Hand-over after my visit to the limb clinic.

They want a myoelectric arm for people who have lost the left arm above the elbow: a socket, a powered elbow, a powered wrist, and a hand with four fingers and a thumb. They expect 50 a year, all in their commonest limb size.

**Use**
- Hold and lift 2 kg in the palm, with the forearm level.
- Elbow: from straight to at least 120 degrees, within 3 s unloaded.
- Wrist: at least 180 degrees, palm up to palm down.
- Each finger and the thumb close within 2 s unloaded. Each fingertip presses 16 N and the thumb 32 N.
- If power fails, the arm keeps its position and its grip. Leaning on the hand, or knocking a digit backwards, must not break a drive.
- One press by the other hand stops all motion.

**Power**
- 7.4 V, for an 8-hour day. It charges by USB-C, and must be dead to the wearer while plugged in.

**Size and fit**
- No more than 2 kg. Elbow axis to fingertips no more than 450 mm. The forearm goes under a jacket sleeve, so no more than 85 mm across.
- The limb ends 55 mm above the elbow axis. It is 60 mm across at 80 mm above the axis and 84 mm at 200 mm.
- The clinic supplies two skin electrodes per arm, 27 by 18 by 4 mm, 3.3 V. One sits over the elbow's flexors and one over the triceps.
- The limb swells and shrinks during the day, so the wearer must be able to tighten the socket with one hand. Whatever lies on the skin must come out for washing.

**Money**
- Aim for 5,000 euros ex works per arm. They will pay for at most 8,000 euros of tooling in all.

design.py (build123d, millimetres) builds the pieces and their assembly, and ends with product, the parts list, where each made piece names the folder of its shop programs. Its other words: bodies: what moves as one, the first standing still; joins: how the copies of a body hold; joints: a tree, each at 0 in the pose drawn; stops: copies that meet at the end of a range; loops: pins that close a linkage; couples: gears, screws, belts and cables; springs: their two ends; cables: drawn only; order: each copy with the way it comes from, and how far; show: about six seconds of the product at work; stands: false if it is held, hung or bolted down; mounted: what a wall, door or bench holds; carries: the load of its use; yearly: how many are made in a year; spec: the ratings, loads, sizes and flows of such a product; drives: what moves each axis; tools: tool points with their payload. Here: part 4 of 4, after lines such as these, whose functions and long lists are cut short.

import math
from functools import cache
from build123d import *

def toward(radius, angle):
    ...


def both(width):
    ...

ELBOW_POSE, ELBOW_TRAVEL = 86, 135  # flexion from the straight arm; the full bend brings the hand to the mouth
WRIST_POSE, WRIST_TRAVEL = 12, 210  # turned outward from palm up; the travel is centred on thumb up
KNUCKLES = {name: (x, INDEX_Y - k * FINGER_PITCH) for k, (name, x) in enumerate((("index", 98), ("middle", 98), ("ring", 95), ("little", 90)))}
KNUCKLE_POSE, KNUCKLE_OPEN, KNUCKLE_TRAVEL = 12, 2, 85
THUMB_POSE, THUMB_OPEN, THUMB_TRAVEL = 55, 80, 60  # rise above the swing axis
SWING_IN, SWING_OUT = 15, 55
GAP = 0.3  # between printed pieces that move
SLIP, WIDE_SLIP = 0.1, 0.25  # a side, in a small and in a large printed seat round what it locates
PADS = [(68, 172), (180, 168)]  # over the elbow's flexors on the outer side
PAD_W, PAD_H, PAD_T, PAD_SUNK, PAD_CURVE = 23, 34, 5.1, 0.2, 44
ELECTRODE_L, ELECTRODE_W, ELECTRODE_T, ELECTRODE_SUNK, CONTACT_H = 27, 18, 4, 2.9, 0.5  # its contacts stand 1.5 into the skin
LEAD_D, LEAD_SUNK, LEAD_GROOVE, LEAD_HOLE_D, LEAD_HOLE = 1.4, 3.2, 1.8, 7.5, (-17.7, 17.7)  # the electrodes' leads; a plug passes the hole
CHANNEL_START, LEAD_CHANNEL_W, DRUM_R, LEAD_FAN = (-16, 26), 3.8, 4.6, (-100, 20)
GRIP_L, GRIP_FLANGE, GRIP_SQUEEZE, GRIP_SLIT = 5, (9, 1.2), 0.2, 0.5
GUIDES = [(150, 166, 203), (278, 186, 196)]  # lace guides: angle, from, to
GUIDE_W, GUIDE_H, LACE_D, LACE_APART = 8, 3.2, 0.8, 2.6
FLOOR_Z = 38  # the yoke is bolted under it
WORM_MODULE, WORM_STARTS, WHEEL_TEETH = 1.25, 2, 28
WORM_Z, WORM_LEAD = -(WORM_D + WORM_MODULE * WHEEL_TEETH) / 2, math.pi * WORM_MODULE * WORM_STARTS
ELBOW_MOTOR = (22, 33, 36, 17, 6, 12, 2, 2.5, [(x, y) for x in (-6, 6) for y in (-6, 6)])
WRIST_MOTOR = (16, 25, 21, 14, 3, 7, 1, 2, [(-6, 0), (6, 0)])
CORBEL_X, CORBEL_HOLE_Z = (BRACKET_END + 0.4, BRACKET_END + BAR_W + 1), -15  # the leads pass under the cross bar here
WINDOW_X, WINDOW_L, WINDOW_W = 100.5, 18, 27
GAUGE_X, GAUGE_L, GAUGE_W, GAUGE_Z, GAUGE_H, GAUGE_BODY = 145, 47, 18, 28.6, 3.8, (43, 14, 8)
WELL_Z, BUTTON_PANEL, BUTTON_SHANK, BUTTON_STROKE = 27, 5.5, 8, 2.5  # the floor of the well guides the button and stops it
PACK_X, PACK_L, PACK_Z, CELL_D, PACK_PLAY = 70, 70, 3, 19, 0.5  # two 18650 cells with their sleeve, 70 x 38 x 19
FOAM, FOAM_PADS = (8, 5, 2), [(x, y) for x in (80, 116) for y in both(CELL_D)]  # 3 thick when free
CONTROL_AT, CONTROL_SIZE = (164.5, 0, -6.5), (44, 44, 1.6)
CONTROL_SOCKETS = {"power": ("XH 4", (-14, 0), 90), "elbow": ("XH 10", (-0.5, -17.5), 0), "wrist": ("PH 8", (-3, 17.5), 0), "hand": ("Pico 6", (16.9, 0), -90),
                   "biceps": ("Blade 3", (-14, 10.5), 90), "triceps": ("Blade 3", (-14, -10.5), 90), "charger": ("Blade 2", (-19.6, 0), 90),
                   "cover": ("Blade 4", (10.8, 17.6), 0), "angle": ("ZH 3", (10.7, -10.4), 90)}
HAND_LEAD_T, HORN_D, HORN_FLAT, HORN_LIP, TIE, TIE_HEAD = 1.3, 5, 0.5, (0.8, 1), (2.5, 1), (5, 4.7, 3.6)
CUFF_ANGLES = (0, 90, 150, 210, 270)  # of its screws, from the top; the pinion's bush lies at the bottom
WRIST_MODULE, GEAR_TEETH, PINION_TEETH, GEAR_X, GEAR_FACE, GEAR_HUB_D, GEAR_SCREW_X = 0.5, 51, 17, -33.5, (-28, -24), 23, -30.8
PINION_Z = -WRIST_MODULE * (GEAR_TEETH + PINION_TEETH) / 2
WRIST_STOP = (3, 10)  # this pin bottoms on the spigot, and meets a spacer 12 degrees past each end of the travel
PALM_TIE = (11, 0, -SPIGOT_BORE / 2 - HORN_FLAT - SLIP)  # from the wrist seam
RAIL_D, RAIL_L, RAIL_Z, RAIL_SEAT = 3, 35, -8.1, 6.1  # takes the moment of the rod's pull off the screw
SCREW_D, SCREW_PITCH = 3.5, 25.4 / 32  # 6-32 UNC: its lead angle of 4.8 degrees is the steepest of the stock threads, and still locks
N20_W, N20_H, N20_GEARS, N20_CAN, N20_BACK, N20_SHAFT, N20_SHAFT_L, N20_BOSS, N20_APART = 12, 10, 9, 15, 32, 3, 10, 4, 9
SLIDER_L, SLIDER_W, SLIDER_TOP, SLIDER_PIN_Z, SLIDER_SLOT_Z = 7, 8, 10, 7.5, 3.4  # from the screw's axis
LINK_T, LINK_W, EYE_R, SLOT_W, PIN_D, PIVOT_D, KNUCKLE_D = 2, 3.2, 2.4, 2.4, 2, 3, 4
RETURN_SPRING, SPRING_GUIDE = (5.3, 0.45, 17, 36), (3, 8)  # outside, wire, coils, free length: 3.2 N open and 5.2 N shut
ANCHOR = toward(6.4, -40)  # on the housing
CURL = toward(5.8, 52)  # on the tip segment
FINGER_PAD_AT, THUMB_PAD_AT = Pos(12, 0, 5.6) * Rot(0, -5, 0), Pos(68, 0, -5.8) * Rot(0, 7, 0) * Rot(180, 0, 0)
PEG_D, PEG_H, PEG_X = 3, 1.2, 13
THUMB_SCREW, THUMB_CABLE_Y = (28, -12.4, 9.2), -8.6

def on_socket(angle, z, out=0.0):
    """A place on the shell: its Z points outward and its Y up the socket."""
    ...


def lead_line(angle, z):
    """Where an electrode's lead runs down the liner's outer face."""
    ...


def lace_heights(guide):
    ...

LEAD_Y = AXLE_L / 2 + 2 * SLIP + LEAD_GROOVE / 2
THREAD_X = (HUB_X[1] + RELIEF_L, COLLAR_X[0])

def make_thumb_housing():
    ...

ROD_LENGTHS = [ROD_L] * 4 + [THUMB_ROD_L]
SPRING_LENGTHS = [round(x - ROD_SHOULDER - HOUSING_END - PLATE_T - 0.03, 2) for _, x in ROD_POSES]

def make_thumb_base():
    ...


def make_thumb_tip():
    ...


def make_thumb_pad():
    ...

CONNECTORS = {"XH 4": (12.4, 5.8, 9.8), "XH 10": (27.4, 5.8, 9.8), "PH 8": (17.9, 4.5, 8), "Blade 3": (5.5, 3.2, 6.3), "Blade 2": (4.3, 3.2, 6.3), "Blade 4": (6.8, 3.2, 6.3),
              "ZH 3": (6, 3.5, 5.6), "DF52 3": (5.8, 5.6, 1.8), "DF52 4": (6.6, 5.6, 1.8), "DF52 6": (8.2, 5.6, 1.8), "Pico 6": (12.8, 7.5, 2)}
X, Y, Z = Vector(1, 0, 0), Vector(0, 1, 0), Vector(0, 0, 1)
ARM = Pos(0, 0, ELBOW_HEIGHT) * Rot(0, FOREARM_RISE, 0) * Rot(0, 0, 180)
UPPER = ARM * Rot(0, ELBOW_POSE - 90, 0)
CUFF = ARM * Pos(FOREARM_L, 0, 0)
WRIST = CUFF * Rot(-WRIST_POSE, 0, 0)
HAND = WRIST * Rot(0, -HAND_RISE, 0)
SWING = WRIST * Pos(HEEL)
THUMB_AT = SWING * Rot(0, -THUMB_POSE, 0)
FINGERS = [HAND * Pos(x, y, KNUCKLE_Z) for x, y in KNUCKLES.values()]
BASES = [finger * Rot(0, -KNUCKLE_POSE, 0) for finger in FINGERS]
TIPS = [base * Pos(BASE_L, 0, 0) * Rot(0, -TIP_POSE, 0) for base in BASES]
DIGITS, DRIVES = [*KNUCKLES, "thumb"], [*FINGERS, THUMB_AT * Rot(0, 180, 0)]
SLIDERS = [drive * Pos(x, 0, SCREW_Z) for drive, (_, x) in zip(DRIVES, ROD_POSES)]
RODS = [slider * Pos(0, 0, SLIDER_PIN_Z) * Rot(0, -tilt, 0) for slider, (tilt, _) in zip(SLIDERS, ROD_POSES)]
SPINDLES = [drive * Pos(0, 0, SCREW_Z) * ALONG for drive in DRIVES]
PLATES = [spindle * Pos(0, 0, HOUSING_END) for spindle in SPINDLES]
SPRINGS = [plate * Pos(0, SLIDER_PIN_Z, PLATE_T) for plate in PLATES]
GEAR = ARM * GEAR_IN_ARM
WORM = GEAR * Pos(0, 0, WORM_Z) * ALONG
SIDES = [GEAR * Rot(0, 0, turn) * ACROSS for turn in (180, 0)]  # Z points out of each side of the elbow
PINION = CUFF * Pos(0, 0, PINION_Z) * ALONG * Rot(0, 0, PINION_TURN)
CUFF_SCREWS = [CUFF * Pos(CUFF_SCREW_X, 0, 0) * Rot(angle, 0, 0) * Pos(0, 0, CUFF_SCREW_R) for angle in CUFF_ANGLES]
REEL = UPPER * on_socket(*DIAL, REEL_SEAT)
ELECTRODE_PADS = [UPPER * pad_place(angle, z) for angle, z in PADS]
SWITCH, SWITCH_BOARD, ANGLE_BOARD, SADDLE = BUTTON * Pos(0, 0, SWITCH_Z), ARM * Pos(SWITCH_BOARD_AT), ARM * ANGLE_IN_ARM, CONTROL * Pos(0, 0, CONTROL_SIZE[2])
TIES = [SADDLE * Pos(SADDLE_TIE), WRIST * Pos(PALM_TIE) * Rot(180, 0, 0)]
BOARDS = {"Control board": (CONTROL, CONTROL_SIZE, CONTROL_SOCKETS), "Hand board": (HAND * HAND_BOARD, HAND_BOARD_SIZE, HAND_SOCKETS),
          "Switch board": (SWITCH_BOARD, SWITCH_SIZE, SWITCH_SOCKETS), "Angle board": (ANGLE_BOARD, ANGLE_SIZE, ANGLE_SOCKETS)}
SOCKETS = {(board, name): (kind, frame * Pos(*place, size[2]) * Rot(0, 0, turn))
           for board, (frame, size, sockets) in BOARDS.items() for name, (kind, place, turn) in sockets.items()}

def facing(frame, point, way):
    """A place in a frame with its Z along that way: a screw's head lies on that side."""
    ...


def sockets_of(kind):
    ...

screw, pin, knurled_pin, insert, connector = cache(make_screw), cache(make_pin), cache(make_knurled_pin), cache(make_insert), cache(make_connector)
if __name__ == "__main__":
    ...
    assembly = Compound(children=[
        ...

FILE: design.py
        DRIVES[4] * make_thumb_housing(),  # Thumb housing-1
        THUMB_AT * make_thumb_base(),  # Thumb base-1
        THUMB_AT * make_thumb_tip(),  # Thumb tip-1
        THUMB_AT * THUMB_PAD_AT * make_thumb_pad(),  # Thumb pad-1
        facing(THUMB_AT, THUMB_SCREW, -Y) * screw("TAPPING", 2.2, 9.5),  # Thumb screw-1
    ])


# ---------------------------------------------------------------- Product
def at(frame, *point):
    return list((frame * Pos(*point)).position)


def way(frame, vector):
    return list((frame * Pos(Vector(vector).normalized())).position - frame.position)


def copies(name, last, first=1):
    return [f"{name}-{k}" for k in range(first, last + 1)]


def each(k, *names):
    return [f"{name}-{k}" for name in names]


def pair(k, name):
    return copies(name, 2 * k, 2 * k - 1)


def made(name, material, finish, **more):
    return {name: {"folder": name.lower().replace(" ", "_"), "material": material, "finish": finish, **more}}


def thread(male, d, pitch, start, end):
    return {"male": male, "d": d, "pitch": pitch, "from": list(start), "to": list(end)}


def unit(name, finish, material, grams, **more):
    return {"bought": name, "finish": finish, "material": material, "grams": grams, **more}


def gear_motor(piece, name, grams, d, pitch, holes, depth):
    return {piece: unit(name, "steel", "steel", grams, threads=[thread(False, d, pitch, (x, y, 0), (x, y, -depth)) for x, y in holes]),
            f"{piece} shaft": {"bought": name, "finish": "steel", "material": "steel"}}


def joint(name, on, moves, frame, axis, span=None, kind="hinge", **more):
    return {"name": name, "type": kind, "on": on, "moves": moves, "at": at(frame, 0, 0, 0), "axis": way(frame, axis), **({"range": list(span)} if span else {}), **more}


def loop(first, second, frame, point):
    return {"between": [first, second], "at": at(frame, point[0], 0, point[1]), "axis": way(frame, Y)}


def put(names, frame=None, vector=None, travel=30, **more):
    return {"put": [names] if isinstance(names, str) else names, **({"from": way(frame, vector), "travel": travel} if frame else {}), **more}


def group(name, *steps):
    return {"group": name, "steps": list(steps)}


def pose(seconds, elbow, wrist, fingers, thumb, swing=0):
    return {"move": {"elbow": elbow, "wrist": wrist, **dict.fromkeys(KNUCKLES, fingers), "thumb": thumb, "thumb swing": swing}, "seconds": seconds}


def grip(pad, frame, newtons):
    return {"on": pad, "newtons": newtons, "way": way(frame, -Z), "at": at(frame, PEG_X, 0, 0)}


def plug(name, board="Control board"):
    return SOCKETS[board, name][1]


def route(body, frame, *points):
    return [(body, (frame * Pos(point)).position) for point in points]


def bow(centre, radius, *angles):
    """Points on an arc about Y."""
    return [Vector(centre) + Vector(x, 0, z) for x, z in (toward(radius, angle) for angle in angles)]


def cable(d, finish, leaves, stations, arrives):
    """A cable through stations; leaves and arrives are its directions at the ends, each a frame and a vector."""
    points = [point for _, point in stations]
    ways = [way(*leaves), *(way(Location(), (b - a).normalized() + (c - b).normalized()) for a, b, c in zip(points, points[1:], points[2:])), way(*arrives)]
    return {"d": d, "finish": finish, "through": [[body, at(Location(), *point), heading] for (body, point), heading in zip(stations, ways)]}


def loom(d, frame, step, leaves, stations, arrives):
    """A flat lead: its two poles, and the signal cores between them."""
    shift = Vector(way(frame, step)) * Vector(step).length
    return [cable(d, finish, leaves, [(body, point + shift * k) for body, point in stations], arrives) for k, finish in ((-1, "red"), (0, "grey"), (1, "black rubber"))]


BLACK, RUBBER, ANODISED, STAINLESS = "#1b1b1d plastic", "#1b1b1d rubber", "#1b1b1d anodised", "stainless steel 304"
PRINTED = ["Socket shell", "Forearm shell", "Forearm cover", "Palm", "Back cover", "Finger housing", "Finger base", "Finger tip", "Thumb housing", "Thumb base", "Thumb tip",
           "Power button", "Lead saddle"]
STANDARD = {"ISO7380 M4x12": ["Yoke screw"], "ISO7380 M4x16": ["Liner screw"], "ISO7380 M4x20": ["Pivot screw"], "ISO7380 M3x8": ["Cuff screw"], "ISO7380 M3x6": ["Swing screw"],
            "ISO7380 M2.5x8": ["Cap screw"], "ISO7380 M2.5x6": ["Gear screw"],
            "ISO4762 M3x18": ["Bracket screw"], "ISO4762 M3x16": ["Post screw", "Clamp screw"], "ISO4762 M3x8": ["Bar screw", "Flange screw"], "ISO4762 M2.5x20": ["Spacer screw"], "ISO4762 M2.5x8": ["Cover screw"],
            "ISO4762 M2.5x6": ["Elbow motor screw"], "ISO7045 M2x10": ["Long back screw"], "ISO7045 M2x5": ["Short back screw", "Wrist motor screw"], "ISO7045 M1.6x3": ["Digit motor screw"],
            "TAPPING 2.2x6.5": ["Board screw", "Housing screw", "Plate screw", "Switch screw"], "TAPPING 2.2x9.5": ["Thumb screw", "Saddle screw"],
            "ISO4026 M4x3": ["Worm set screw"], "ISO4026 M2.5x2.5": ["Pinion set screw", "Hub set screw"],
            "INSERT M3x5": ["Bar insert"], "INSERT M2.5x4": ["Cover insert"], "INSERT M2x3": ["Back insert"],
            **{f"BEARING {number}": [f"{name} bearing inner", f"{name} bearing outer"] for name, number in (("Hub", 6801), ("Tip", 696), ("Wrist", 6803))}}
DOWELS = {"Slider rail": (RAIL_D, RAIL_L), "Wrist stop pin": WRIST_STOP, "Spring guide": SPRING_GUIDE, "Slider pin": (PIN_D, 8), "Stop pin": (PIN_D, 8), "Carrier pin": (PIN_D, 6)}
KNURLED = {"Knuckle pin": (KNUCKLE_D, 14), "Middle pin": (PIVOT_D, 14), "Crank pin": (PIN_D, 14), "Anchor pin": (PIN_D, 8), "Curl pin": (PIN_D, 8)}
PLUGS = {"XH 4": ("Supply plug", "JST XH 4-way board socket with plug, 3 A a way"), "XH 10": ("Elbow plug", "JST XH 10-way board socket with plug, 3 A a way"),
         "PH 8": ("Wrist plug", "JST PH 8-way board socket with plug, 2 A a way"), "Blade 2": ("Charger plug", "Molex PicoBlade 2-way board socket with plug"),
         "Blade 3": ("Electrode plug", "Molex PicoBlade 3-way board socket with plug"), "DF52 6": ("Digit plug", "Hirose DF52 6-way side-entry board socket with plug, 2 A a way"),
         "Pico 6": ("Hand plug", "Molex Pico-Lock 6-way board socket with plug, 3 A a way"), "Blade 4": ("Cover plug", "Molex PicoBlade 4-way board socket with plug"),
         "ZH 3": ("Sensor plug", "JST ZH 3-way board socket with plug"), "DF52 4": ("Switch plug", "Hirose DF52 4-way side-entry board socket with plug"),
         "DF52 3": ("Angle plug", "Hirose DF52 3-way side-entry board socket with plug")}
WORM_SET = "worm gear set, 25 mm centres, 14:1, module 1.25: case-hardened and ground two-start worm, throated CuSn12Ni wheel"
REEL_NAME, GAUGE_NAME = "lacing reel with ratchet dial, 32 mm", "USB-C charger module for 2 lithium cells, 8.4 V 1 A, with gauge lights, key and plugged-in output"
SWITCH_NAME, THRUST_NAME = "PCB latching push switch 7 x 7, self-locking", "miniature thrust ball bearing F3-8M, 3 x 8 x 3.5"
PACK_NAME = "lithium-ion battery pack 2S 18650, 7.4 V 2.6 Ah, 10 A, with protection, thermistor and keyed plug"
pieces = {name: {"bought": standard} for standard, names in STANDARD.items() for name in names}
for pins, kind in ((DOWELS, "hardened dowel pin {} m6 x {}, steel, ISO 8734"), (KNURLED, "knurled pin {} x {}, hardened stainless steel, one end knurled")):
    pieces.update({name: {"bought": kind.format(*size), "finish": "steel", "material": "hardened steel"} for name, size in pins.items()})
for entry in (*(made(name, "PA12", BLACK) for name in PRINTED), made("Electrode pad", "silicone", "#3c3f41 rubber"), made("Liner", "silicone", "#9a9888 rubber", inside="#4a4b41 rubber"),
              made("Lead grip", "rubber", RUBBER), made("Palm face", "rubber", RUBBER), made("Finger pad", "rubber", RUBBER), made("Thumb pad", "rubber", RUBBER),
              *(made(name, "aluminium 6061-T6", ANODISED) for name in ("Gear case", "Bearing cap", "Motor bracket", "Yoke", "Wrist housing", "Wrist spigot", "Thumb post")),
              *(made(name, STAINLESS, "stainless steel") for name in ("Finger link", "Drive rod", "Thumb rod")), *(made(name, "phosphor bronze", "bronze") for name in ("Motor plate", "Spring bush")),
              *(made(name, "stainless steel 303", "stainless steel") for name in ("Elbow axle", "Wheel collar", "Pivot sleeve", "Thrust collar", "Thumb carrier")),
              made("Axle clamp", "steel C45", "zinc steel"), made("Wrist motor plate", "aluminium 5052-H32", "aluminium"), made("Wrist spacer", "aluminium 6061-T6", "aluminium"),
              *(made(name, "alloy steel 42CrMo4", "steel") for name in ("Worm shaft", "Wrist gear", "Wrist pinion")), *(made(name, "spring steel", "steel") for name in ("Return spring", "Thumb spring")),
              made("Lead screw", "stainless steel 303", "stainless steel", threads=[thread(True, SCREW_D, SCREW_PITCH, (0, 0, THREAD_X[0]), (0, 0, THREAD_X[1]))]),
              made("Slider", "phosphor bronze", "bronze", threads=[thread(False, SCREW_D, SCREW_PITCH, (0, 0, -SLIDER_L / 2), (0, 0, SLIDER_L / 2))]),
              *(made(name, "FR4", "green plastic") for name in BOARDS),
              gear_motor("Elbow motor", "coreless planetary gear motor 22 mm, 7.4 V 20 W, 155 rpm free, 1.4 N m at 4.2 A, spring-applied brake 2 N m at the shaft, encoder", 200, 2.5, 0.45, ELBOW_MOTOR[8], 4),
              gear_motor("Wrist motor", "planetary gear motor 16 mm, 7.4 V 4 W, 60 rpm free, 0.4 N m at 0.65 A, spring-applied brake 0.8 N m at the shaft, encoder", 60, 2, 0.4, WRIST_MOTOR[8], 4),
              gear_motor("Digit motor", "micro metal gear motor 12 x 10 mm, 100:1, 7.4 V 2 W, 450 rpm free, 0.04 N m at 0.51 A, encoder", 12, 1.6, 0.35, [(x, 0) for x in both(N20_APART)], 1.5),
              {piece: {"bought": name, "finish": "white plastic", "material": "PA6"} for piece, name in PLUGS.values()}):
    pieces.update(entry)
pieces["Pivot screw"]["finish"] = "stainless steel"
pieces.update({
    "Electrode": unit("flat myoelectric skin electrode with amplifier and keyed lead socket, 27 x 18 mm, 3.3 V", "#77797a plastic", "ABS", 3),
    "Worm": unit(WORM_SET, "steel", "hardened steel", 14), "Worm wheel": unit(WORM_SET, "bronze", "phosphor bronze", 55),
    "Worm pin": unit("slotted spring pin, 3 mm by 12, heavy wall, 6.3 kN in double shear", "blackened steel", "spring steel", 0.4),
    **{name: unit("double-row angular contact ball bearing 8 x 22 x 11, static load rating at least 1.5 kN", "steel", "steel", grams)
       for name, grams in (("Worm bearing inner", 5), ("Worm bearing outer", 14))},
    "Tolerance ring": unit("tolerance ring 22 x 8 for a shaft groove, slips at 18 N m", "stainless steel", "stainless spring steel 301", 1, flexible=True),
    **{name: unit("large or penny washer ISO7093 M4, 12 x 1, zinc steel", "zinc steel", "steel", 0.77) for name in ("Yoke washer", "Liner washer")},
    "Liner sleeve": unit("round spacer M4 x 5, bore 4.3, outside 8, nylon", "white plastic", "PA6", 0.2),
    "Pinion bush": unit("wrapped composite bush 4 x 5.5 x 4", "bronze", "steel", 0.3),
    "Battery pad": unit("self-adhesive foam pad 8 x 5 x 3", "black rubber", "foam", 0.02),
    "Lacing reel": unit(REEL_NAME, BLACK, "PA6", 4), "Lacing dial": unit(REEL_NAME, BLACK, "PA6", 6),
    "Battery": unit(PACK_NAME, "black plastic", "steel", 98), "Battery plug": unit(PACK_NAME, "black plastic", "PA6", 2),
    "Gauge": unit(GAUGE_NAME, BLACK, "ABS", 8), "Gauge face": unit(GAUGE_NAME, "#2c2e33 plastic", "PC", 0.4), "Gauge lights": unit(GAUGE_NAME, "white plastic", "PC", 0.2),
    "Power switch": unit(SWITCH_NAME, "black plastic", "pa66", 0.62), "Switch stem": unit(SWITCH_NAME, "white plastic", "pom", 0.08),
    "Angle magnet": unit("ring magnet 12 x 8 x 3, magnetised across, neodymium", "nickel", "neodymium magnet", 1.41),
    "Lead tie": unit("cable tie 2.5 x 100, nylon, 80 N", "white plastic", "pa66", 0.3, flexible=True),
    "Thrust bearing": unit(THRUST_NAME, "steel", "steel", 0.6), "Thrust washer": unit(THRUST_NAME, "steel", "steel", 0.3),
    "Cable bush": unit("open (slit) nylon cable bush for an 11 mm hole", "black plastic", "PA6", 0.3),
    "Cheek bush": unit("flanged plain bush 6 x 8 x 4, flange 12, plastic", "dark grey plastic", "PA6", 0.22),
    "Wrist circlip": unit("shaft circlip DIN 471 17 x 1, groove 16.2 x 1.1", "blackened steel", "spring steel", 0.833, flexible=True),
    "Disc spring": unit("disc spring DIN 2093 A, 12.5 x 6.2 x 0.7, 660 N", "blackened steel", "spring steel", 0.5, flexible=True),
    "Swing washer": unit("large or penny washer ISO7093 M3, 9 x 0.8, zinc steel", "zinc steel", "steel", 0.35)})

PLUG_COPIES = {key: f"{PLUGS[kind][0]}-{sockets_of(kind).index(place) + 1}" for key, (kind, place) in SOCKETS.items()}
CONTROL_PLUGS, HAND_PLUGS = ([copy for (its_board, _), copy in PLUG_COPIES.items() if its_board == board] for board in ("Control board", "Hand board"))


def drive_case(k):
    """What stands still in one digit's drive."""
    return [*each(k, "Motor plate", "Digit motor", "Slider rail", "Thrust washer", "Spring guide"), *pair(k, "Digit motor screw"), *pair(k, "Plate screw")]


bodies = {
    "socket": ["Socket shell-1"],
    "dial": ["Lacing dial-1"],
    "forearm": [*each(1, "Forearm shell", "Forearm cover", "Gear case", "Motor bracket", "Elbow motor", "Worm bearing outer", "Tip bearing outer", "Battery", "Battery plug", "Gauge", "Gauge face",
                      "Gauge lights", "Power switch", "Switch board", "Switch plug", "Angle board", "Angle plug", "Control board", "Lead saddle", "Lead tie",
                      "Wrist housing", "Wrist motor", "Wrist motor plate", "Pinion bush"), "Lead grip-2",
                *(copy for k in (1, 2) for copy in each(k, "Bearing cap", "Hub bearing outer", "Cheek bush", "Bar insert", "Bar screw", "Cover insert", "Cover screw", "Wrist bearing outer", "Wrist motor screw",
                                                        "Wrist spacer", "Spacer screw", "Board screw", "Saddle screw", "Switch screw")),
                *copies("Cap screw", 6), *(copy for name in ("Bracket screw", "Elbow motor screw", "Battery pad") for copy in copies(name, 4)),
                *copies("Cuff screw", len(CUFF_ANGLES)), *CONTROL_PLUGS],
    "worm": each(1, "Worm", "Worm shaft", "Worm pin", "Worm bearing inner", "Tip bearing inner", "Worm set screw", "Elbow motor shaft"),
    "button": each(1, "Power button", "Switch stem"),
    "pinion": each(1, "Wrist pinion", "Pinion set screw", "Wrist motor shaft"),
    "hand": [*each(1, "Palm", "Palm face", "Back cover", "Hand board", "Wrist spigot", "Wrist gear", "Gear screw", "Wrist stop pin", "Wrist circlip", "Cable bush", "Thumb post", "Disc spring"),
             *(copy for k in (1, 2) for copy in each(k, "Wrist bearing inner", "Flange screw", "Post screw", "Long back screw", "Short back screw", "Stop pin")),
             *(copy for k in range(1, 5) for copy in (*each(k, "Finger housing", "Anchor pin", "Back insert"), *drive_case(k))), *copies("Housing screw", 8), *pair(2, "Board screw"), "Lead tie-2", *HAND_PLUGS],
    "thumb carrier": each(1, "Thumb carrier", "Swing washer", "Swing screw", "Carrier pin"),
    "thumb": [*each(1, "Thumb housing", "Thumb base", "Thumb tip", "Thumb pad", "Thumb screw", "Spring bush"), "Knuckle pin-5", *drive_case(5)]}
THUMB_UP = 90 + WRIST_POSE
joints = [
    joint("elbow", "socket", "forearm", ARM, -Y, (-ELBOW_POSE, ELBOW_TRAVEL - ELBOW_POSE)),
    joint("worm", "forearm", "worm", WORM, Z),
    joint("wrist", "forearm", "hand", CUFF, X, (THUMB_UP - WRIST_TRAVEL / 2, THUMB_UP + WRIST_TRAVEL / 2)),  # palm up, thumb up, palm down
    joint("pinion", "forearm", "pinion", PINION, Z),
    joint("thumb swing", "hand", "thumb carrier", SWING, -X, (-SWING_IN, SWING_OUT), holds_by=["Disc spring-1", "Swing washer-1"]),
    joint("thumb", "thumb carrier", "thumb", SWING, Y, (THUMB_POSE - THUMB_OPEN, THUMB_POSE - THUMB_OPEN + THUMB_TRAVEL)),
    joint("dial", "socket", "dial", REEL, -Z, holds_by=["Lacing reel-1", "Lacing dial-1"]),  # its lace draws the slit shell in round the liner
    joint("button", "forearm", "button", SWITCH, -Z, (0, BUTTON_STROKE), "slide", holds_by=["Power switch-1", "Switch stem-1"])]
stops = [{"joint": "elbow", "at": -ELBOW_POSE, "between": ["Gear case-1", "Yoke-1"]}, {"joint": "elbow", "at": ELBOW_TRAVEL - ELBOW_POSE, "between": ["Motor bracket-1", "Yoke-1"]},
         {"joint": "thumb swing", "at": SWING_OUT, "between": ["Thumb carrier-1", "Stop pin-1"]}, {"joint": "thumb swing", "at": -SWING_IN, "between": ["Thumb carrier-1", "Stop pin-2"]},
         {"joint": "button", "at": BUTTON_STROKE, "between": ["Power button-1", "Forearm cover-1"]}]
couples = [{"follows": "worm", "drive": "elbow", "ratio": WHEEL_TEETH / WORM_STARTS, "between": ["Worm-1", "Worm wheel-1"]},
           {"follows": "pinion", "drive": "wrist", "ratio": -GEAR_TEETH / PINION_TEETH, "between": ["Wrist pinion-1", "Wrist gear-1"]}]
# Speeds are without load; peaks are at the bridges' current limits.
# Elbow: 1.4 N m x 14 x 0.43 (friction 0.19), and 1.65 N m at 4.9 A; 570 N on the wheel's teeth, 360 MPa on their flanks. Wrist: 0.4 N m x 3 x 0.9, and 0.6 N m at 1 A.
# Digits: the screw's efficiency is 0.3 (friction 0.17). 0.04 N m gives 95 N at the rod, and 0.125 N m at 1.33 A gives 295 N, or 16 N at a finger's pad and 27 to 34 N at the thumb's.
ELBOW_PEAK, WRIST_PEAK = 10, 1.6
drives = [{"joint": "elbow", "by": ["Elbow motor-1", "Elbow motor shaft-1"], "rated": 8.4, "peak": ELBOW_PEAK, "speed": 65, "brake": True},
          {"joint": "wrist", "by": ["Wrist motor-1", "Wrist motor shaft-1"], "rated": 1.05, "peak": WRIST_PEAK, "speed": 120, "brake": True}]
joins = [["Wrist stop pin-1", "Wrist gear-1", "press"], ["Pinion bush-1", "Wrist housing-1", "press"], ["Liner sleeve-1", "Liner-1", "press"],
         ["Lacing reel-1", "Socket shell-1", "glue"], ["Gauge-1", "Forearm cover-1", "glue"], ["Angle magnet-1", "Socket shell-1", "glue"], ["Angle board-1", "Forearm shell-1", "glue"],
         ["Lead grip-1", "Socket shell-1", "press"], ["Lead grip-2", "Forearm shell-1", "press"], ["Lead tie-1", "Lead saddle-1", "tie"], ["Lead tie-2", "Palm-1", "tie"],
         ["Power switch-1", "Switch board-1", "solder"], ["Power button-1", "Switch stem-1", "glue"],
         ["Gauge face-1", "Gauge-1", "glue"], ["Gauge lights-1", "Gauge-1", "glue"], *([pad, "Forearm cover-1", "glue"] for pad in copies("Battery pad", len(FOAM_PADS))),
         ["Palm face-1", "Palm-1", "glue"], ["Thumb tip-1", "Thumb base-1", "glue"], ["Thumb pad-1", "Thumb tip-1", "glue"], ["Spring bush-1", "Spring guide-5", "glue"],
         *([f"{name}-1", "Worm shaft-1", "press"] for name in ("Worm bearing inner", "Worm pin")), ["Worm pin-1", "Worm-1", "press"], ["Tip bearing outer-1", "Gear case-1", "press"],
         ["Tolerance ring-1", "Elbow axle-1", "snap"], ["Worm wheel-1", "Tolerance ring-1", "press"],
         ["Wrist circlip-1", "Wrist spigot-1", "snap"], ["Cable bush-1", "Wrist spigot-1", "press"], ["Knuckle pin-5", "Thumb housing-1", "press"], ["Carrier pin-1", "Thumb carrier-1", "press"],
         *([copy, f"{board}-1", "solder"] for (board, _), copy in PLUG_COPIES.items())]
for k in (1, 2):
    joins += [[f"Electrode pad-{k}", "Socket shell-1", "snap"], [*each(k, "Electrode", "Electrode pad"), "press"], [*each(k, "Hub bearing outer", "Bearing cap"), "press"],
              *([f"{name}-{k}", f"{host}-1", "press"] for name, host in (("Hub bearing inner", "Elbow axle"), ("Cheek bush", "Forearm shell"), ("Bar insert", "Forearm shell"), ("Cover insert", "Forearm cover"),
                                                                         ("Wrist bearing inner", "Wrist spigot"), ("Wrist bearing outer", "Wrist housing"), ("Stop pin", "Thumb post")))]
HOUSINGS, ROD_COPIES, SPRING_COPIES = ([*copies(of_finger, 4), f"Thumb {name}-1"] for of_finger, name in (("Finger housing", "housing"), ("Drive rod", "rod"), ("Return spring", "spring")))
loops, springs, digit_steps = [], [], [group("thumb spring", put("Spring bush-1"), put("Thumb spring-1", DRIVES[4], X, 10))]
for k, (name, drive, slider, rod, spindle) in enumerate(zip(DIGITS, DRIVES, SLIDERS, RODS, SPINDLES), 1):
    case, crank, rated, peak, speed = ("hand", f"{name} base", 0.5, 1.6, 54) if name in KNUCKLES else ("thumb", "thumb carrier", 0.75, 2.4, 38)
    bodies.update({f"{name} screw": each(k, "Lead screw", "Thrust collar", "Hub set screw", "Digit motor shaft", "Thrust bearing"),
                   f"{name} slider": each(k, "Slider", "Slider pin"), f"{name} rod": [ROD_COPIES[k - 1], SPRING_COPIES[k - 1]]})
    joints += [joint(f"{name} slider", case, f"{name} slider", slider, -X, kind="slide"), joint(f"{name} rod", f"{name} slider", f"{name} rod", rod, -Y), joint(f"{name} screw", case, f"{name} screw", spindle, Z)]
    loops.append(loop(f"{name} rod", crank, rod, (ROD_LENGTHS[k - 1], 0)))
    couples.append({"follows": f"{name} screw", "drive": f"{name} slider", "ratio": 360 / SCREW_PITCH, "between": each(k, "Lead screw", "Slider")})
    drives.append({"joint": name, "by": each(k, "Digit motor", "Digit motor shaft"), "rated": rated, "peak": peak, "speed": speed})
    springs.append({"copy": SPRING_COPIES[k - 1], "from": [case, at(SPRINGS[k - 1], 0, 0, 0)], "to": [f"{name} rod", at(SPRINGS[k - 1], 0, 0, SPRING_LENGTHS[k - 1])]})
    joins += [[*each(k, "Slider pin", "Slider"), "press"], [f"Slider rail-{k}", HOUSINGS[k - 1], "press"], [*each(k, "Spring guide", "Motor plate"), "press"],
              [*each(k, "Thrust collar", "Lead screw"), "glue"]]
    digit_steps += [group(f"{name} nut", put(f"Slider-{k}"), put(ROD_COPIES[k - 1], drive, Z, 12), put(f"Slider pin-{k}", drive, Y, 12)),
                    group(f"{name} spindle", put(f"Lead screw-{k}"), put(f"@{name} nut", drive, X, 30), put(f"Thrust collar-{k}", drive, X, 22),
                          put(each(k, "Thrust bearing", "Thrust washer"), drive, X, 22)),
                    group(f"{name} drive", put(f"Motor plate-{k}"), put(each(k, "Digit motor", "Digit motor shaft"), drive, -X, 14),
                          put(pair(k, "Digit motor screw"), drive, X, 14), put(f"@{name} spindle", drive, X, 12)),
                    # The set screw on the motor's shaft is tightened with the lead screw pushed against its thrust bearing; then the spring goes in (the thumb's with its bush inside), and its guide is pressed flush.
                    group(f"{name} module", put(HOUSINGS[k - 1]), put(f"Slider rail-{k}", drive, -X, 38), put(f"@{name} drive", drive, -X, 55), put(pair(k, "Plate screw"), drive, -X, 40),
                          put(f"Hub set screw-{k}", drive, Z, 14), put(SPRING_COPIES[k - 1] if name in KNUCKLES else "@thumb spring", drive, Z, 10), put(f"Spring guide-{k}", drive, -X, 40))]
for k, (name, finger, base, tip) in enumerate(zip(KNUCKLES, FINGERS, BASES, TIPS), 1):
    bodies.update({f"{name} base": each(k, "Finger base", "Knuckle pin", "Middle pin", "Crank pin"), f"{name} tip": each(k, "Finger tip", "Finger pad", "Curl pin"), f"{name} link": each(k, "Finger link")})
    joints += [joint(name, "hand", f"{name} base", finger, -Y, (KNUCKLE_OPEN - KNUCKLE_POSE, KNUCKLE_OPEN + KNUCKLE_TRAVEL - KNUCKLE_POSE)),
               joint(f"{name} middle joint", f"{name} base", f"{name} tip", tip, -Y), joint(f"{name} link", "hand", f"{name} link", finger * Pos(ANCHOR[0], 0, ANCHOR[1]), -Y)]
    loops.append(loop(f"{name} link", f"{name} tip", tip, CURL))
    stops.append({"joint": name, "at": KNUCKLE_OPEN - KNUCKLE_POSE, "between": each(k, "Finger base", "Finger housing")})
    joins += [[*each(k, "Finger pad", "Finger tip"), "glue"], [f"Back insert-{k}", "Palm-1", "press"],
              *([*each(k, pin, host), "press"] for pin, host in (("Knuckle pin", "Finger base"), ("Middle pin", "Finger base"), ("Crank pin", "Finger base"), ("Anchor pin", "Finger housing"), ("Curl pin", "Finger tip")))]
    digit_steps.append(group(name, put(f"@{name} module"), put(f"Finger link-{k}", finger, X, 15), put(f"Anchor pin-{k}", finger, Y, 14),
                             put(f"Finger base-{k}", base, (*toward(1, 15)[:1], 0, toward(1, 15)[1]), 60), put(each(k, "Knuckle pin", "Crank pin"), finger, Y, 18), put(f"Finger tip-{k}", tip, X, 20),
                             put(each(k, "Middle pin", "Curl pin"), finger, -Y, 18), put(f"Finger pad-{k}", tip * FINGER_PAD_AT, Z, 10)))

order = [
    group("wheel", put("Elbow axle-1"), put("Tolerance ring-1", ARM, Y, 28), put("Worm wheel-1", ARM, Y, 28), put("Wheel collar-1", ARM, Y, 28)),
    group("worm", put("Worm shaft-1"), put(["Worm bearing inner-1", "Worm bearing outer-1"], GEAR, -X, 42), put("Worm-1", GEAR, -X, 36), put("Worm pin-1", GEAR, Z, 14)),
    group("elbow drive", put("Motor bracket-1"), put(["Elbow motor-1", "Elbow motor shaft-1"], GEAR, X, 16), put(copies("Elbow motor screw", 4), GEAR, -X, 30)),
    *(group(f"cap {k}", put(f"Bearing cap-{k}"), put(each(k, "Hub bearing inner", "Hub bearing outer"), side, -Z, 10)) for k, side in enumerate(SIDES, 1)),
    group("elbow", put("Gear case-1"), put(["Tip bearing inner-1", "Tip bearing outer-1"], GEAR, X, 42), put("@wheel", ARM, Y, 36),
          *(step for k, side in enumerate(SIDES, 1) for step in (put(f"@cap {k}", side, Z, 16), put(copies("Cap screw", 3 * k, 3 * k - 2), side, Z, 12))),
          put("@worm", GEAR, X, 42, lead=round(WORM_LEAD, 3), at=at(WORM, 0, 0, 0)), put("@elbow drive", GEAR, X, 14), put(copies("Bracket screw", 4), GEAR, X, 22), put("Worm set screw-1", GEAR, Z, 30),
          put("Yoke-1", UPPER, Z, 32), put(copies("Axle clamp", 2), UPPER, -Z, 10), put(copies("Clamp screw", 4), UPPER, -Z, 20)),
    # The electrodes' leads are laid through the shell's floor and round its drum first; the yoke's ear then closes their channel.
    put("Socket shell-1"), put(["Lacing reel-1", "Lacing dial-1"], REEL, Z, 15), put("Angle magnet-1", ARM, -Y, 10), put("Lead grip-1", UPPER, Z, 230), put("@elbow", UPPER, -Z, 70),
    put(copies("Yoke washer", 4), UPPER, Z, 230), put(copies("Yoke screw", 4), UPPER, Z, 230),
    group("liner", put("Liner-1"), put("Liner sleeve-1", UPPER, -Z, 8)), put("@liner", UPPER, Z, 210), put("Liner washer-1", UPPER, Z, 230), put("Liner screw-1", UPPER, Z, 230),
    *(step for k, place in enumerate(ELECTRODE_PADS, 1) for step in (group(f"electrode {k}", put(f"Electrode pad-{k}"), put(f"Electrode-{k}", place, -Z, 12)), put(f"@electrode {k}", place, Z, 15))),
    group("angle board", put("Angle board-1"), put("Angle plug-1", ANGLE_BOARD, Z, 8)),
    group("forearm", put("Forearm shell-1"), put(copies("Bar insert", 2), GEAR, Z, 25), *(put(f"Cheek bush-{k}", side, -Z, 8) for k, side in enumerate(SIDES, 1)), put("@angle board", ANGLE_BOARD, Z, 8)),
    put("@forearm", ARM, -Z, 60), put(copies("Bar screw", 2), GEAR, Z, 20), put("Lead grip-2", GEAR, X, 10),
    *(put(f"{name}-{k}", side, Z, 20) for k, side in enumerate(SIDES, 1) for name in ("Pivot sleeve", "Pivot screw")),
    *digit_steps,
    group("thumb", put("@thumb module"), put("Thumb carrier-1", THUMB_AT, -X, 25), put(["Knuckle pin-5", "Carrier pin-1"], SWING, Y, 18)),
    group("thumb post", put("Thumb post-1"), put(copies("Stop pin", 2), WRIST, X, 12), put("@thumb", WRIST, X, 12), put("Disc spring-1", WRIST, -X, 8), put("Swing washer-1", WRIST, -X, 8), put("Swing screw-1", WRIST, -X, 10)),
    group("wrist drive", put("Wrist motor plate-1"), put(["Wrist motor-1", "Wrist motor shaft-1"], CUFF, -X, 16), put(copies("Wrist motor screw", 2), CUFF, X, 14), put("Wrist pinion-1", CUFF, X, 12),
          put("Pinion set screw-1", PINION, Y, 8)),
    group("hand board", put("Hand board-1"), put(HAND_PLUGS, HAND, -Z, 8)),
    group("hand", put("Wrist housing-1"), put("Pinion bush-1", CUFF, -X, 8),
          put(each(1, "Wrist bearing inner", "Wrist bearing outer"), CUFF, X, 12), put("Wrist spigot-1", CUFF, X, 40), put(each(2, "Wrist bearing inner", "Wrist bearing outer"), CUFF, -X, 22),
          put("Wrist gear-1", CUFF, -X, 16), put("Gear screw-1", WRIST, Z, 20), put("Wrist stop pin-1", WRIST, Y, 20), put("Wrist circlip-1", CUFF, -X, 8), put("Cable bush-1", CUFF, -X, 8),
          put(copies("Wrist spacer", 2), CUFF, -X, 16), put("@wrist drive", CUFF, -X, 20),  # its plate is screwed tight where the pinion's bush has put it
          put(copies("Spacer screw", 2), CUFF, -X, 25), put("Palm-1", CUFF, X, 8), put(copies("Back insert", 4), HAND, -Z, 15), put(copies("Flange screw", 2), WRIST, X, 105),
          put("@thumb post", WRIST, Z, 45), put(copies("Post screw", 2), WRIST, X, 105), put("Thumb base-1", THUMB_AT, X, 100), put("Thumb screw-1", THUMB_AT, -Y, 16), put("Thumb tip-1", THUMB_AT, X, 35),
          put("Thumb pad-1", THUMB_AT * THUMB_PAD_AT, Z, 8), put("Palm face-1", HAND, X, 80), *(put(f"@{name}", HAND, X, 72) for name in KNUCKLES), put(copies("Housing screw", 8), HAND, -Z, 14),
          put("Lead tie-2", in_place="tied"), put("@hand board", HAND, -Z, 18), put(pair(2, "Board screw"), HAND, -Z, 16),
          put("Back cover-1", HAND, -Z, 16), put([*copies("Long back screw", 2), *copies("Short back screw", 2)], HAND, -Z, 16)),
    put("@hand", CUFF, X, 95), *(put(f"Cuff screw-{k}", place, Z, 12) for k, place in enumerate(CUFF_SCREWS[1:], 2)),
    group("control board", put("Control board-1"), put(CONTROL_PLUGS, ARM, Z, 12)),
    # The hand's lead is plugged in from the elbow's side before the saddle goes on, and is tied with the thumb up.
    put("@control board", ARM, Z, 25), put(pair(1, "Board screw"), ARM, Z, 25), put("Lead saddle-1", ARM, Z, 25), put(pair(1, "Saddle screw"), ARM, Z, 25), put("Lead tie-1", in_place="tied"),
    put(each(1, "Battery", "Battery plug"), ARM, Z, 25),
    group("switch board", put("Switch board-1"), put(each(1, "Power switch", "Switch stem"), ARM, Z, 8), put("Switch plug-1", ARM, Z, 8)),
    group("cover", put("Forearm cover-1"), put([*copies("Cover insert", 2), *copies("Battery pad", 4)], ARM, -Z, 10),
          put(each(1, "Gauge", "Gauge face", "Gauge lights"), ARM, Z, 14), put("@switch board", ARM, -Z, 16), put(pair(1, "Switch screw"), ARM, -Z, 12), put("Power button-1", ARM, Z, 12)),
    put("@cover", ARM, Z, 30), put("Cuff screw-1", ARM, Z, 12), put(copies("Cover screw", 2), ARM, -Z, 40)]

# Rails
#   Pack 7.4 V (8.4 to 6), 10 A: to the control board by two wires to each pole, through its 6.3 A fuse and a P-channel transistor; the charger module feeds the pack by its own lead.
#   The latching button holds that transistor on with 0.07 mA, by a 4-core lead that also feeds the beeper. Let out, or with its lead broken, it cuts every drive without the controller.
#   3.3 V, 0.15 A from a regulator on each board: controllers, encoders, angle sensor and electrodes.
#   While a charger is plugged in, its 2-core lead shuts the control board's regulator down and switches the pack's transistor off: electrodes, controllers and bridges are dead, and the brakes hold.
# Loads; every bridge works down to 4.5 V
#   Elbow motor, 4.9 A peak, its encoder and its brake, 0.2 A: DRV8874 and a transistor on the control board, by a flat 10-way lead with two ways to each pole.
#   Wrist motor, 1 A peak, its encoder and its brake, 0.12 A: DRV8231A and a transistor on the control board, by a flat 8-way lead.
#   Hand board, 2.7 A with two digits at their limit, as the controller lets no more press at once: two ways to each pole and a serial line, by a 6-core cable through the wrist spigot.
#   Five digit motors, 1.33 A peak each, and their encoders: five DRV8231A on the hand board, by flat 6-way leads.
#   Two electrodes: analogue inputs of the control board, by shielded 3-core leads with a plug at each end, round the drum on the elbow's pivot.
#   Elbow angle: a DRV5055 on the angle board, to an analogue input by a 3-core lead. It is scaled once between the two stops and sets the limits; the motor's encoder gives only the speed.
#   Elbow, wrist and hand work one at a time; the brakes and the lead screws hold the others without current. At a low current the wrist finds its zero at its stop pin,
#   and each digit when shut, where its thrust bearing takes the load.
#   The pack is read only after the motors have rested for 2 s. The beeper warns at 6.8 V and keeps on from 6.4 V, when no new grip or lift is begun.
#   What is held stays held: the hand opens only at the wearer's signal.
PLUG_X, PLUG_Z, ON_HORN = WINDOW_X + 7, PACK_Z + CELL_D / 2 + 3.7, HORN_FLAT + HAND_LEAD_T / 2
HAND_LOOP = [(172.5, 0, -2.8), (168.2, 0, -2.2), *bow((166.5, 0, 3), 5, *range(255, 50, -40)), (172, 0, 4.7), (174.4, 0, 2.9)]  # spare length, by which the plug is handled
PACK_WIRES, PACK_WIRE_Y, PACK_WIRE_PITCH, XH_PITCH = ("red", "red", "black rubber", "black rubber"), 1.5, 1.6, 2.5  # one to each way of the supply plug
cables = [
    *(cable(1.5, finish, (ARM, X), route("forearm", ARM, *((x, PACK_WIRE_Y + k * PACK_WIRE_PITCH, PLUG_Z) for x in (PLUG_X, 142))) + route("forearm", plug("power"), (k * XH_PITCH, 0, 9.8)), (ARM, -Z))
      for k, finish in zip((-1.5, -0.5, 0.5, 1.5), PACK_WIRES)),
    *loom(1, ARM, (0, 1.2, 0), (ARM, X), route("forearm", ARM, (PLUG_X, -4, PLUG_Z), (120, -4, 15), (127, -4, GAUGE_Z - GAUGE_BODY[2])), (ARM, Z)),
    cable(1.2, "grey", (ARM, -Z), route("forearm", ARM, (145, -5, GAUGE_Z - GAUGE_BODY[2])) + route("forearm", plug("charger"), (0, 0, 6.3)), (ARM, -Z)),
    cable(1.2, "grey", (ARM, -X), route("forearm", plug("cover", "Switch board"), (0, -2.8, 1)) + route("forearm", ARM, (159, 5.6, 15), (154, 8.5, 15), (154, 14, 14.5), (159, 17, 13.5), (170, 17.6, 9.5))
          + route("forearm", plug("cover"), (0, 0, 6.3)), (ARM, -Z)),
    *loom(0.8, THUMB_AT, (0.6, 0, 1), (THUMB_AT, -X - Y), route("thumb", THUMB_AT, (68.5, -6, 2), (60, THUMB_CABLE_Y, 1.5), (16, THUMB_CABLE_Y, 1.5)) + route("thumb carrier", SWING, (-2, -11, -3))
          + route("hand", WRIST, (15.5, 17, 11)) + route("hand", HAND, (16.5, 22, 0), (21, 29, -7), (31, 32.5, -8), (39.5, 32.5, -11.5)) + route("hand", plug("thumb", "Hand board"), (0, -2.8, 1)), (HAND, -Y))]
for y, finish in zip((-1.4, 0, 1.4), ("red", "grey", "black rubber")):
    stations = route("forearm", plug("hand"), (-y, -3.7, 1.2)) + route("forearm", ARM * Pos(0, y, 0), *HAND_LOOP) + route("forearm", TIES[0], (-3, y, ON_HORN), (0, y, ON_HORN), (5, y, ON_HORN))
    stations += route("hand", WRIST, (-12, y, -1.5), (0, y, -4)) + route("hand", WRIST * Pos(PALM_TIE), (-5, y, ON_HORN + GAP), (0, y, ON_HORN + SLIP), (2.8, y, ON_HORN))
    stations += route("hand", HAND * Pos(0, y, 0), (16.4, -0.6, -8.8), (21.6, -2.4, -13)) + route("hand", plug("wrist", "Hand board"), (y, -3.7, 1.2))
    cables.append(cable(HAND_LEAD_T, finish, (ARM, -X), stations, (HAND, X)))
for name, side, tail, end in (("elbow", -1, ((141, 11.5, -19), (130, 12.5, -21), (121, 10, -21)), Y - X), ("wrist", 1, ((144, 11.5, -17), (133, 7, PINION_Z)), -X - Y)):
    kind, (plug_x, _), _ = CONTROL_SOCKETS[name]
    x, top = CONTROL_AT[0] + plug_x, CONTROL_AT[2] + CONTROL_SIZE[2] + CONNECTORS[kind][2]
    over_edge = ((x, side * y, z) for x, y, z in ((x, 18.6, top + 1.7), (x, 21.3, top + 2.8), (x, 24, top + 1.7), (x, 25.1, top - 1), (x - 1, 25, top - 5), (160, 23, -9), (154, 14.5, -15), *tail))
    cables += loom(1.2, ARM, (1.3, 0, -1), (ARM, Z), route("forearm", plug(name), (0, 0, CONNECTORS[kind][2] - 1)) + route("forearm", ARM, *over_edge), (ARM, end))
for name, plate in zip(KNUCKLES, PLATES):
    cables += loom(0.8, HAND, (0, 1, 0), (HAND, -X), route("hand", plate, (0, 0.4 - N20_H / 2, 5 - N20_BACK)) + route("hand", plug(name, "Hand board"), (0, -6.9, -2.6), (0, -2.8, 1)), (HAND, X))
# Between the drum and the corbel each electrode's lead hangs in a bow, which takes up the 16 mm that the drum pays out as the arm straightens.
for name, side, (angle, z), place in zip(("biceps", "triceps"), (1, -1), PADS, ELECTRODE_PADS):
    turn, beside = math.degrees(math.atan2(LEAD_HOLE[1], LEAD_HOLE[0])) - angle, side * LEAD_D / 2
    down = [*lead_line(angle, z)[1:], *(on_socket(angle + share * turn, height, -sunk).position for share, height, sunk in ((0.25, 56, 4.2), (0.8, 49, 5.5)))]
    through = [*((LEAD_HOLE[0] + beside, LEAD_HOLE[1], FLOOR_Z + height) for height in (2, -1, -GRIP_L)), (beside - 15.4, LEAD_Y - 2, 24.5), (beside - 12.6, LEAD_Y, 16.3)]
    wound = bow((0, LEAD_Y, 0), DRUM_R + LEAD_D - beside, 200, 216, 232)
    stations = route("socket", place, (0, 3 - ELECTRODE_L / 2, PAD_SUNK - LEAD_SUNK)) + route("socket", UPPER, *down, *through, (beside - 7.3, LEAD_Y, 2.2), *wound)
    stations += route("forearm", GEAR * Pos(0, LEAD_Y, beside), (7, 0, -17), (21, 0, -25), (37, 0, -16.2), *((CORBEL_X[1] + x, 0, CORBEL_HOLE_Z) for x in (-GRIP_L, -1, 2)))
    y = CONTROL_SOCKETS[name][1][1]
    under_pack = [(58, 18.5, -11.5), (67, 12.5, -11)] if side > 0 else [(54, 20.5, -13), (58.5, 14, -11), (60, 3, -8.8), (63, -6.5, -9)]
    stations += route("forearm", ARM, *under_pack, *((x, y, -9.5) for x in (74, 100, 130)), *bow((135.3, y, -3.5), 6, 270, 315, 360), *bow((145.9, y, 1.4), 4.6, 180, 135, 90, 45))
    cables.append(cable(LEAD_D, "black rubber", (place, -Y), stations + route("forearm", plug(name), (0, 0, 6.3)), (ARM, -Z)))
cables.append(cable(1, "black rubber", (ANGLE_BOARD, X), route("forearm", plug("angle", "Angle board"), (0, -2.8, 1)) + route("forearm", GEAR, *((x, -y, CORBEL_HOLE_Z) for x, y in zip(CORBEL_X, (25, 21))))
                    + route("forearm", ARM, (66, -13.6, -12.5), (76, -13.4, -11.5), (133, -13.6, -10), (140.8, -13.6, -6), (143.5, -13.6, 2), (151, -13.4, 8), (169.5, -10.6, 7.5))
                    + route("forearm", plug("angle"), (0, 0, 5.6)), (ARM, -Z)))
for k in (0, 1):  # two turns of lace, from the reel round the brim and back
    near, far = (lace_heights(guide)[k] for guide in GUIDES)
    line = [(55, near + 2, 0.7), (80, near + 7, 0.7), (104, near + 7.5, -3), (130, near + 5, 0.7), (144, near, 1.4), (156, near, 1.4), (180, near - 8, 0.7), (210, far - 9, 0.7), (238, far - 9.5, 0.7),
            (256, far - 6, 0.7), (272, far, 1.4), (284, far, 1.4), (302, far, -1), (320, far, 0.7), (345, far - 1, 1.6)]
    stations = route("socket", REEL, (13, 4 - 2 * k, 3.4)) + route("socket", UPPER, *(on_socket(*point).position for point in line)) + route("socket", REEL, (-13, 4 - 2 * k, 3.4))
    cables.append(cable(LACE_D, "black", (REEL, X), stations, (REEL, X)))

product = {
    "name": "Above-elbow bionic arm", "yearly": 50, "pieces": pieces, "bodies": bodies, "joins": joins, "joints": joints, "loops": loops, "couples": couples, "drives": drives, "springs": springs, "stops": stops,
    "tools": [{"on": "Palm-1", "at": at(HAND, 70, 0, 35), "payload_kg": 2}],
    "carries": [{"on": ["Palm-1"], "newtons": 20}],
    "cables": cables, "order": order,
    "show": [pose(1.2, -12, THUMB_UP, KNUCKLE_OPEN - KNUCKLE_POSE, -25),
             pose(1.1, -12, THUMB_UP, 35, 10),
             pose(1.5, ELBOW_TRAVEL - ELBOW_POSE - 2, THUMB_UP + 70, 35, 10),
             pose(1.1, 10, THUMB_UP - 30, 55, 0, SWING_OUT),
             pose(1, 10, THUMB_UP - 30, 55, 32, SWING_OUT),
             pose(1.2, 0, 0, 0, 0)],
    "stands": False, "mounted": ["Socket shell-1", "Liner-1"],
    "spec": {"grams": 1700, "volts": 7.4, "run_hours": 8,
             "loads": [{"joint": "elbow", "newton_metres": ELBOW_PEAK}, {"joint": "wrist", "newton_metres": WRIST_PEAK},
                       grip("Finger pad-1", TIPS[0] * FINGER_PAD_AT, 16), grip("Thumb pad-1", THUMB_AT * THUMB_PAD_AT, 32)]}}
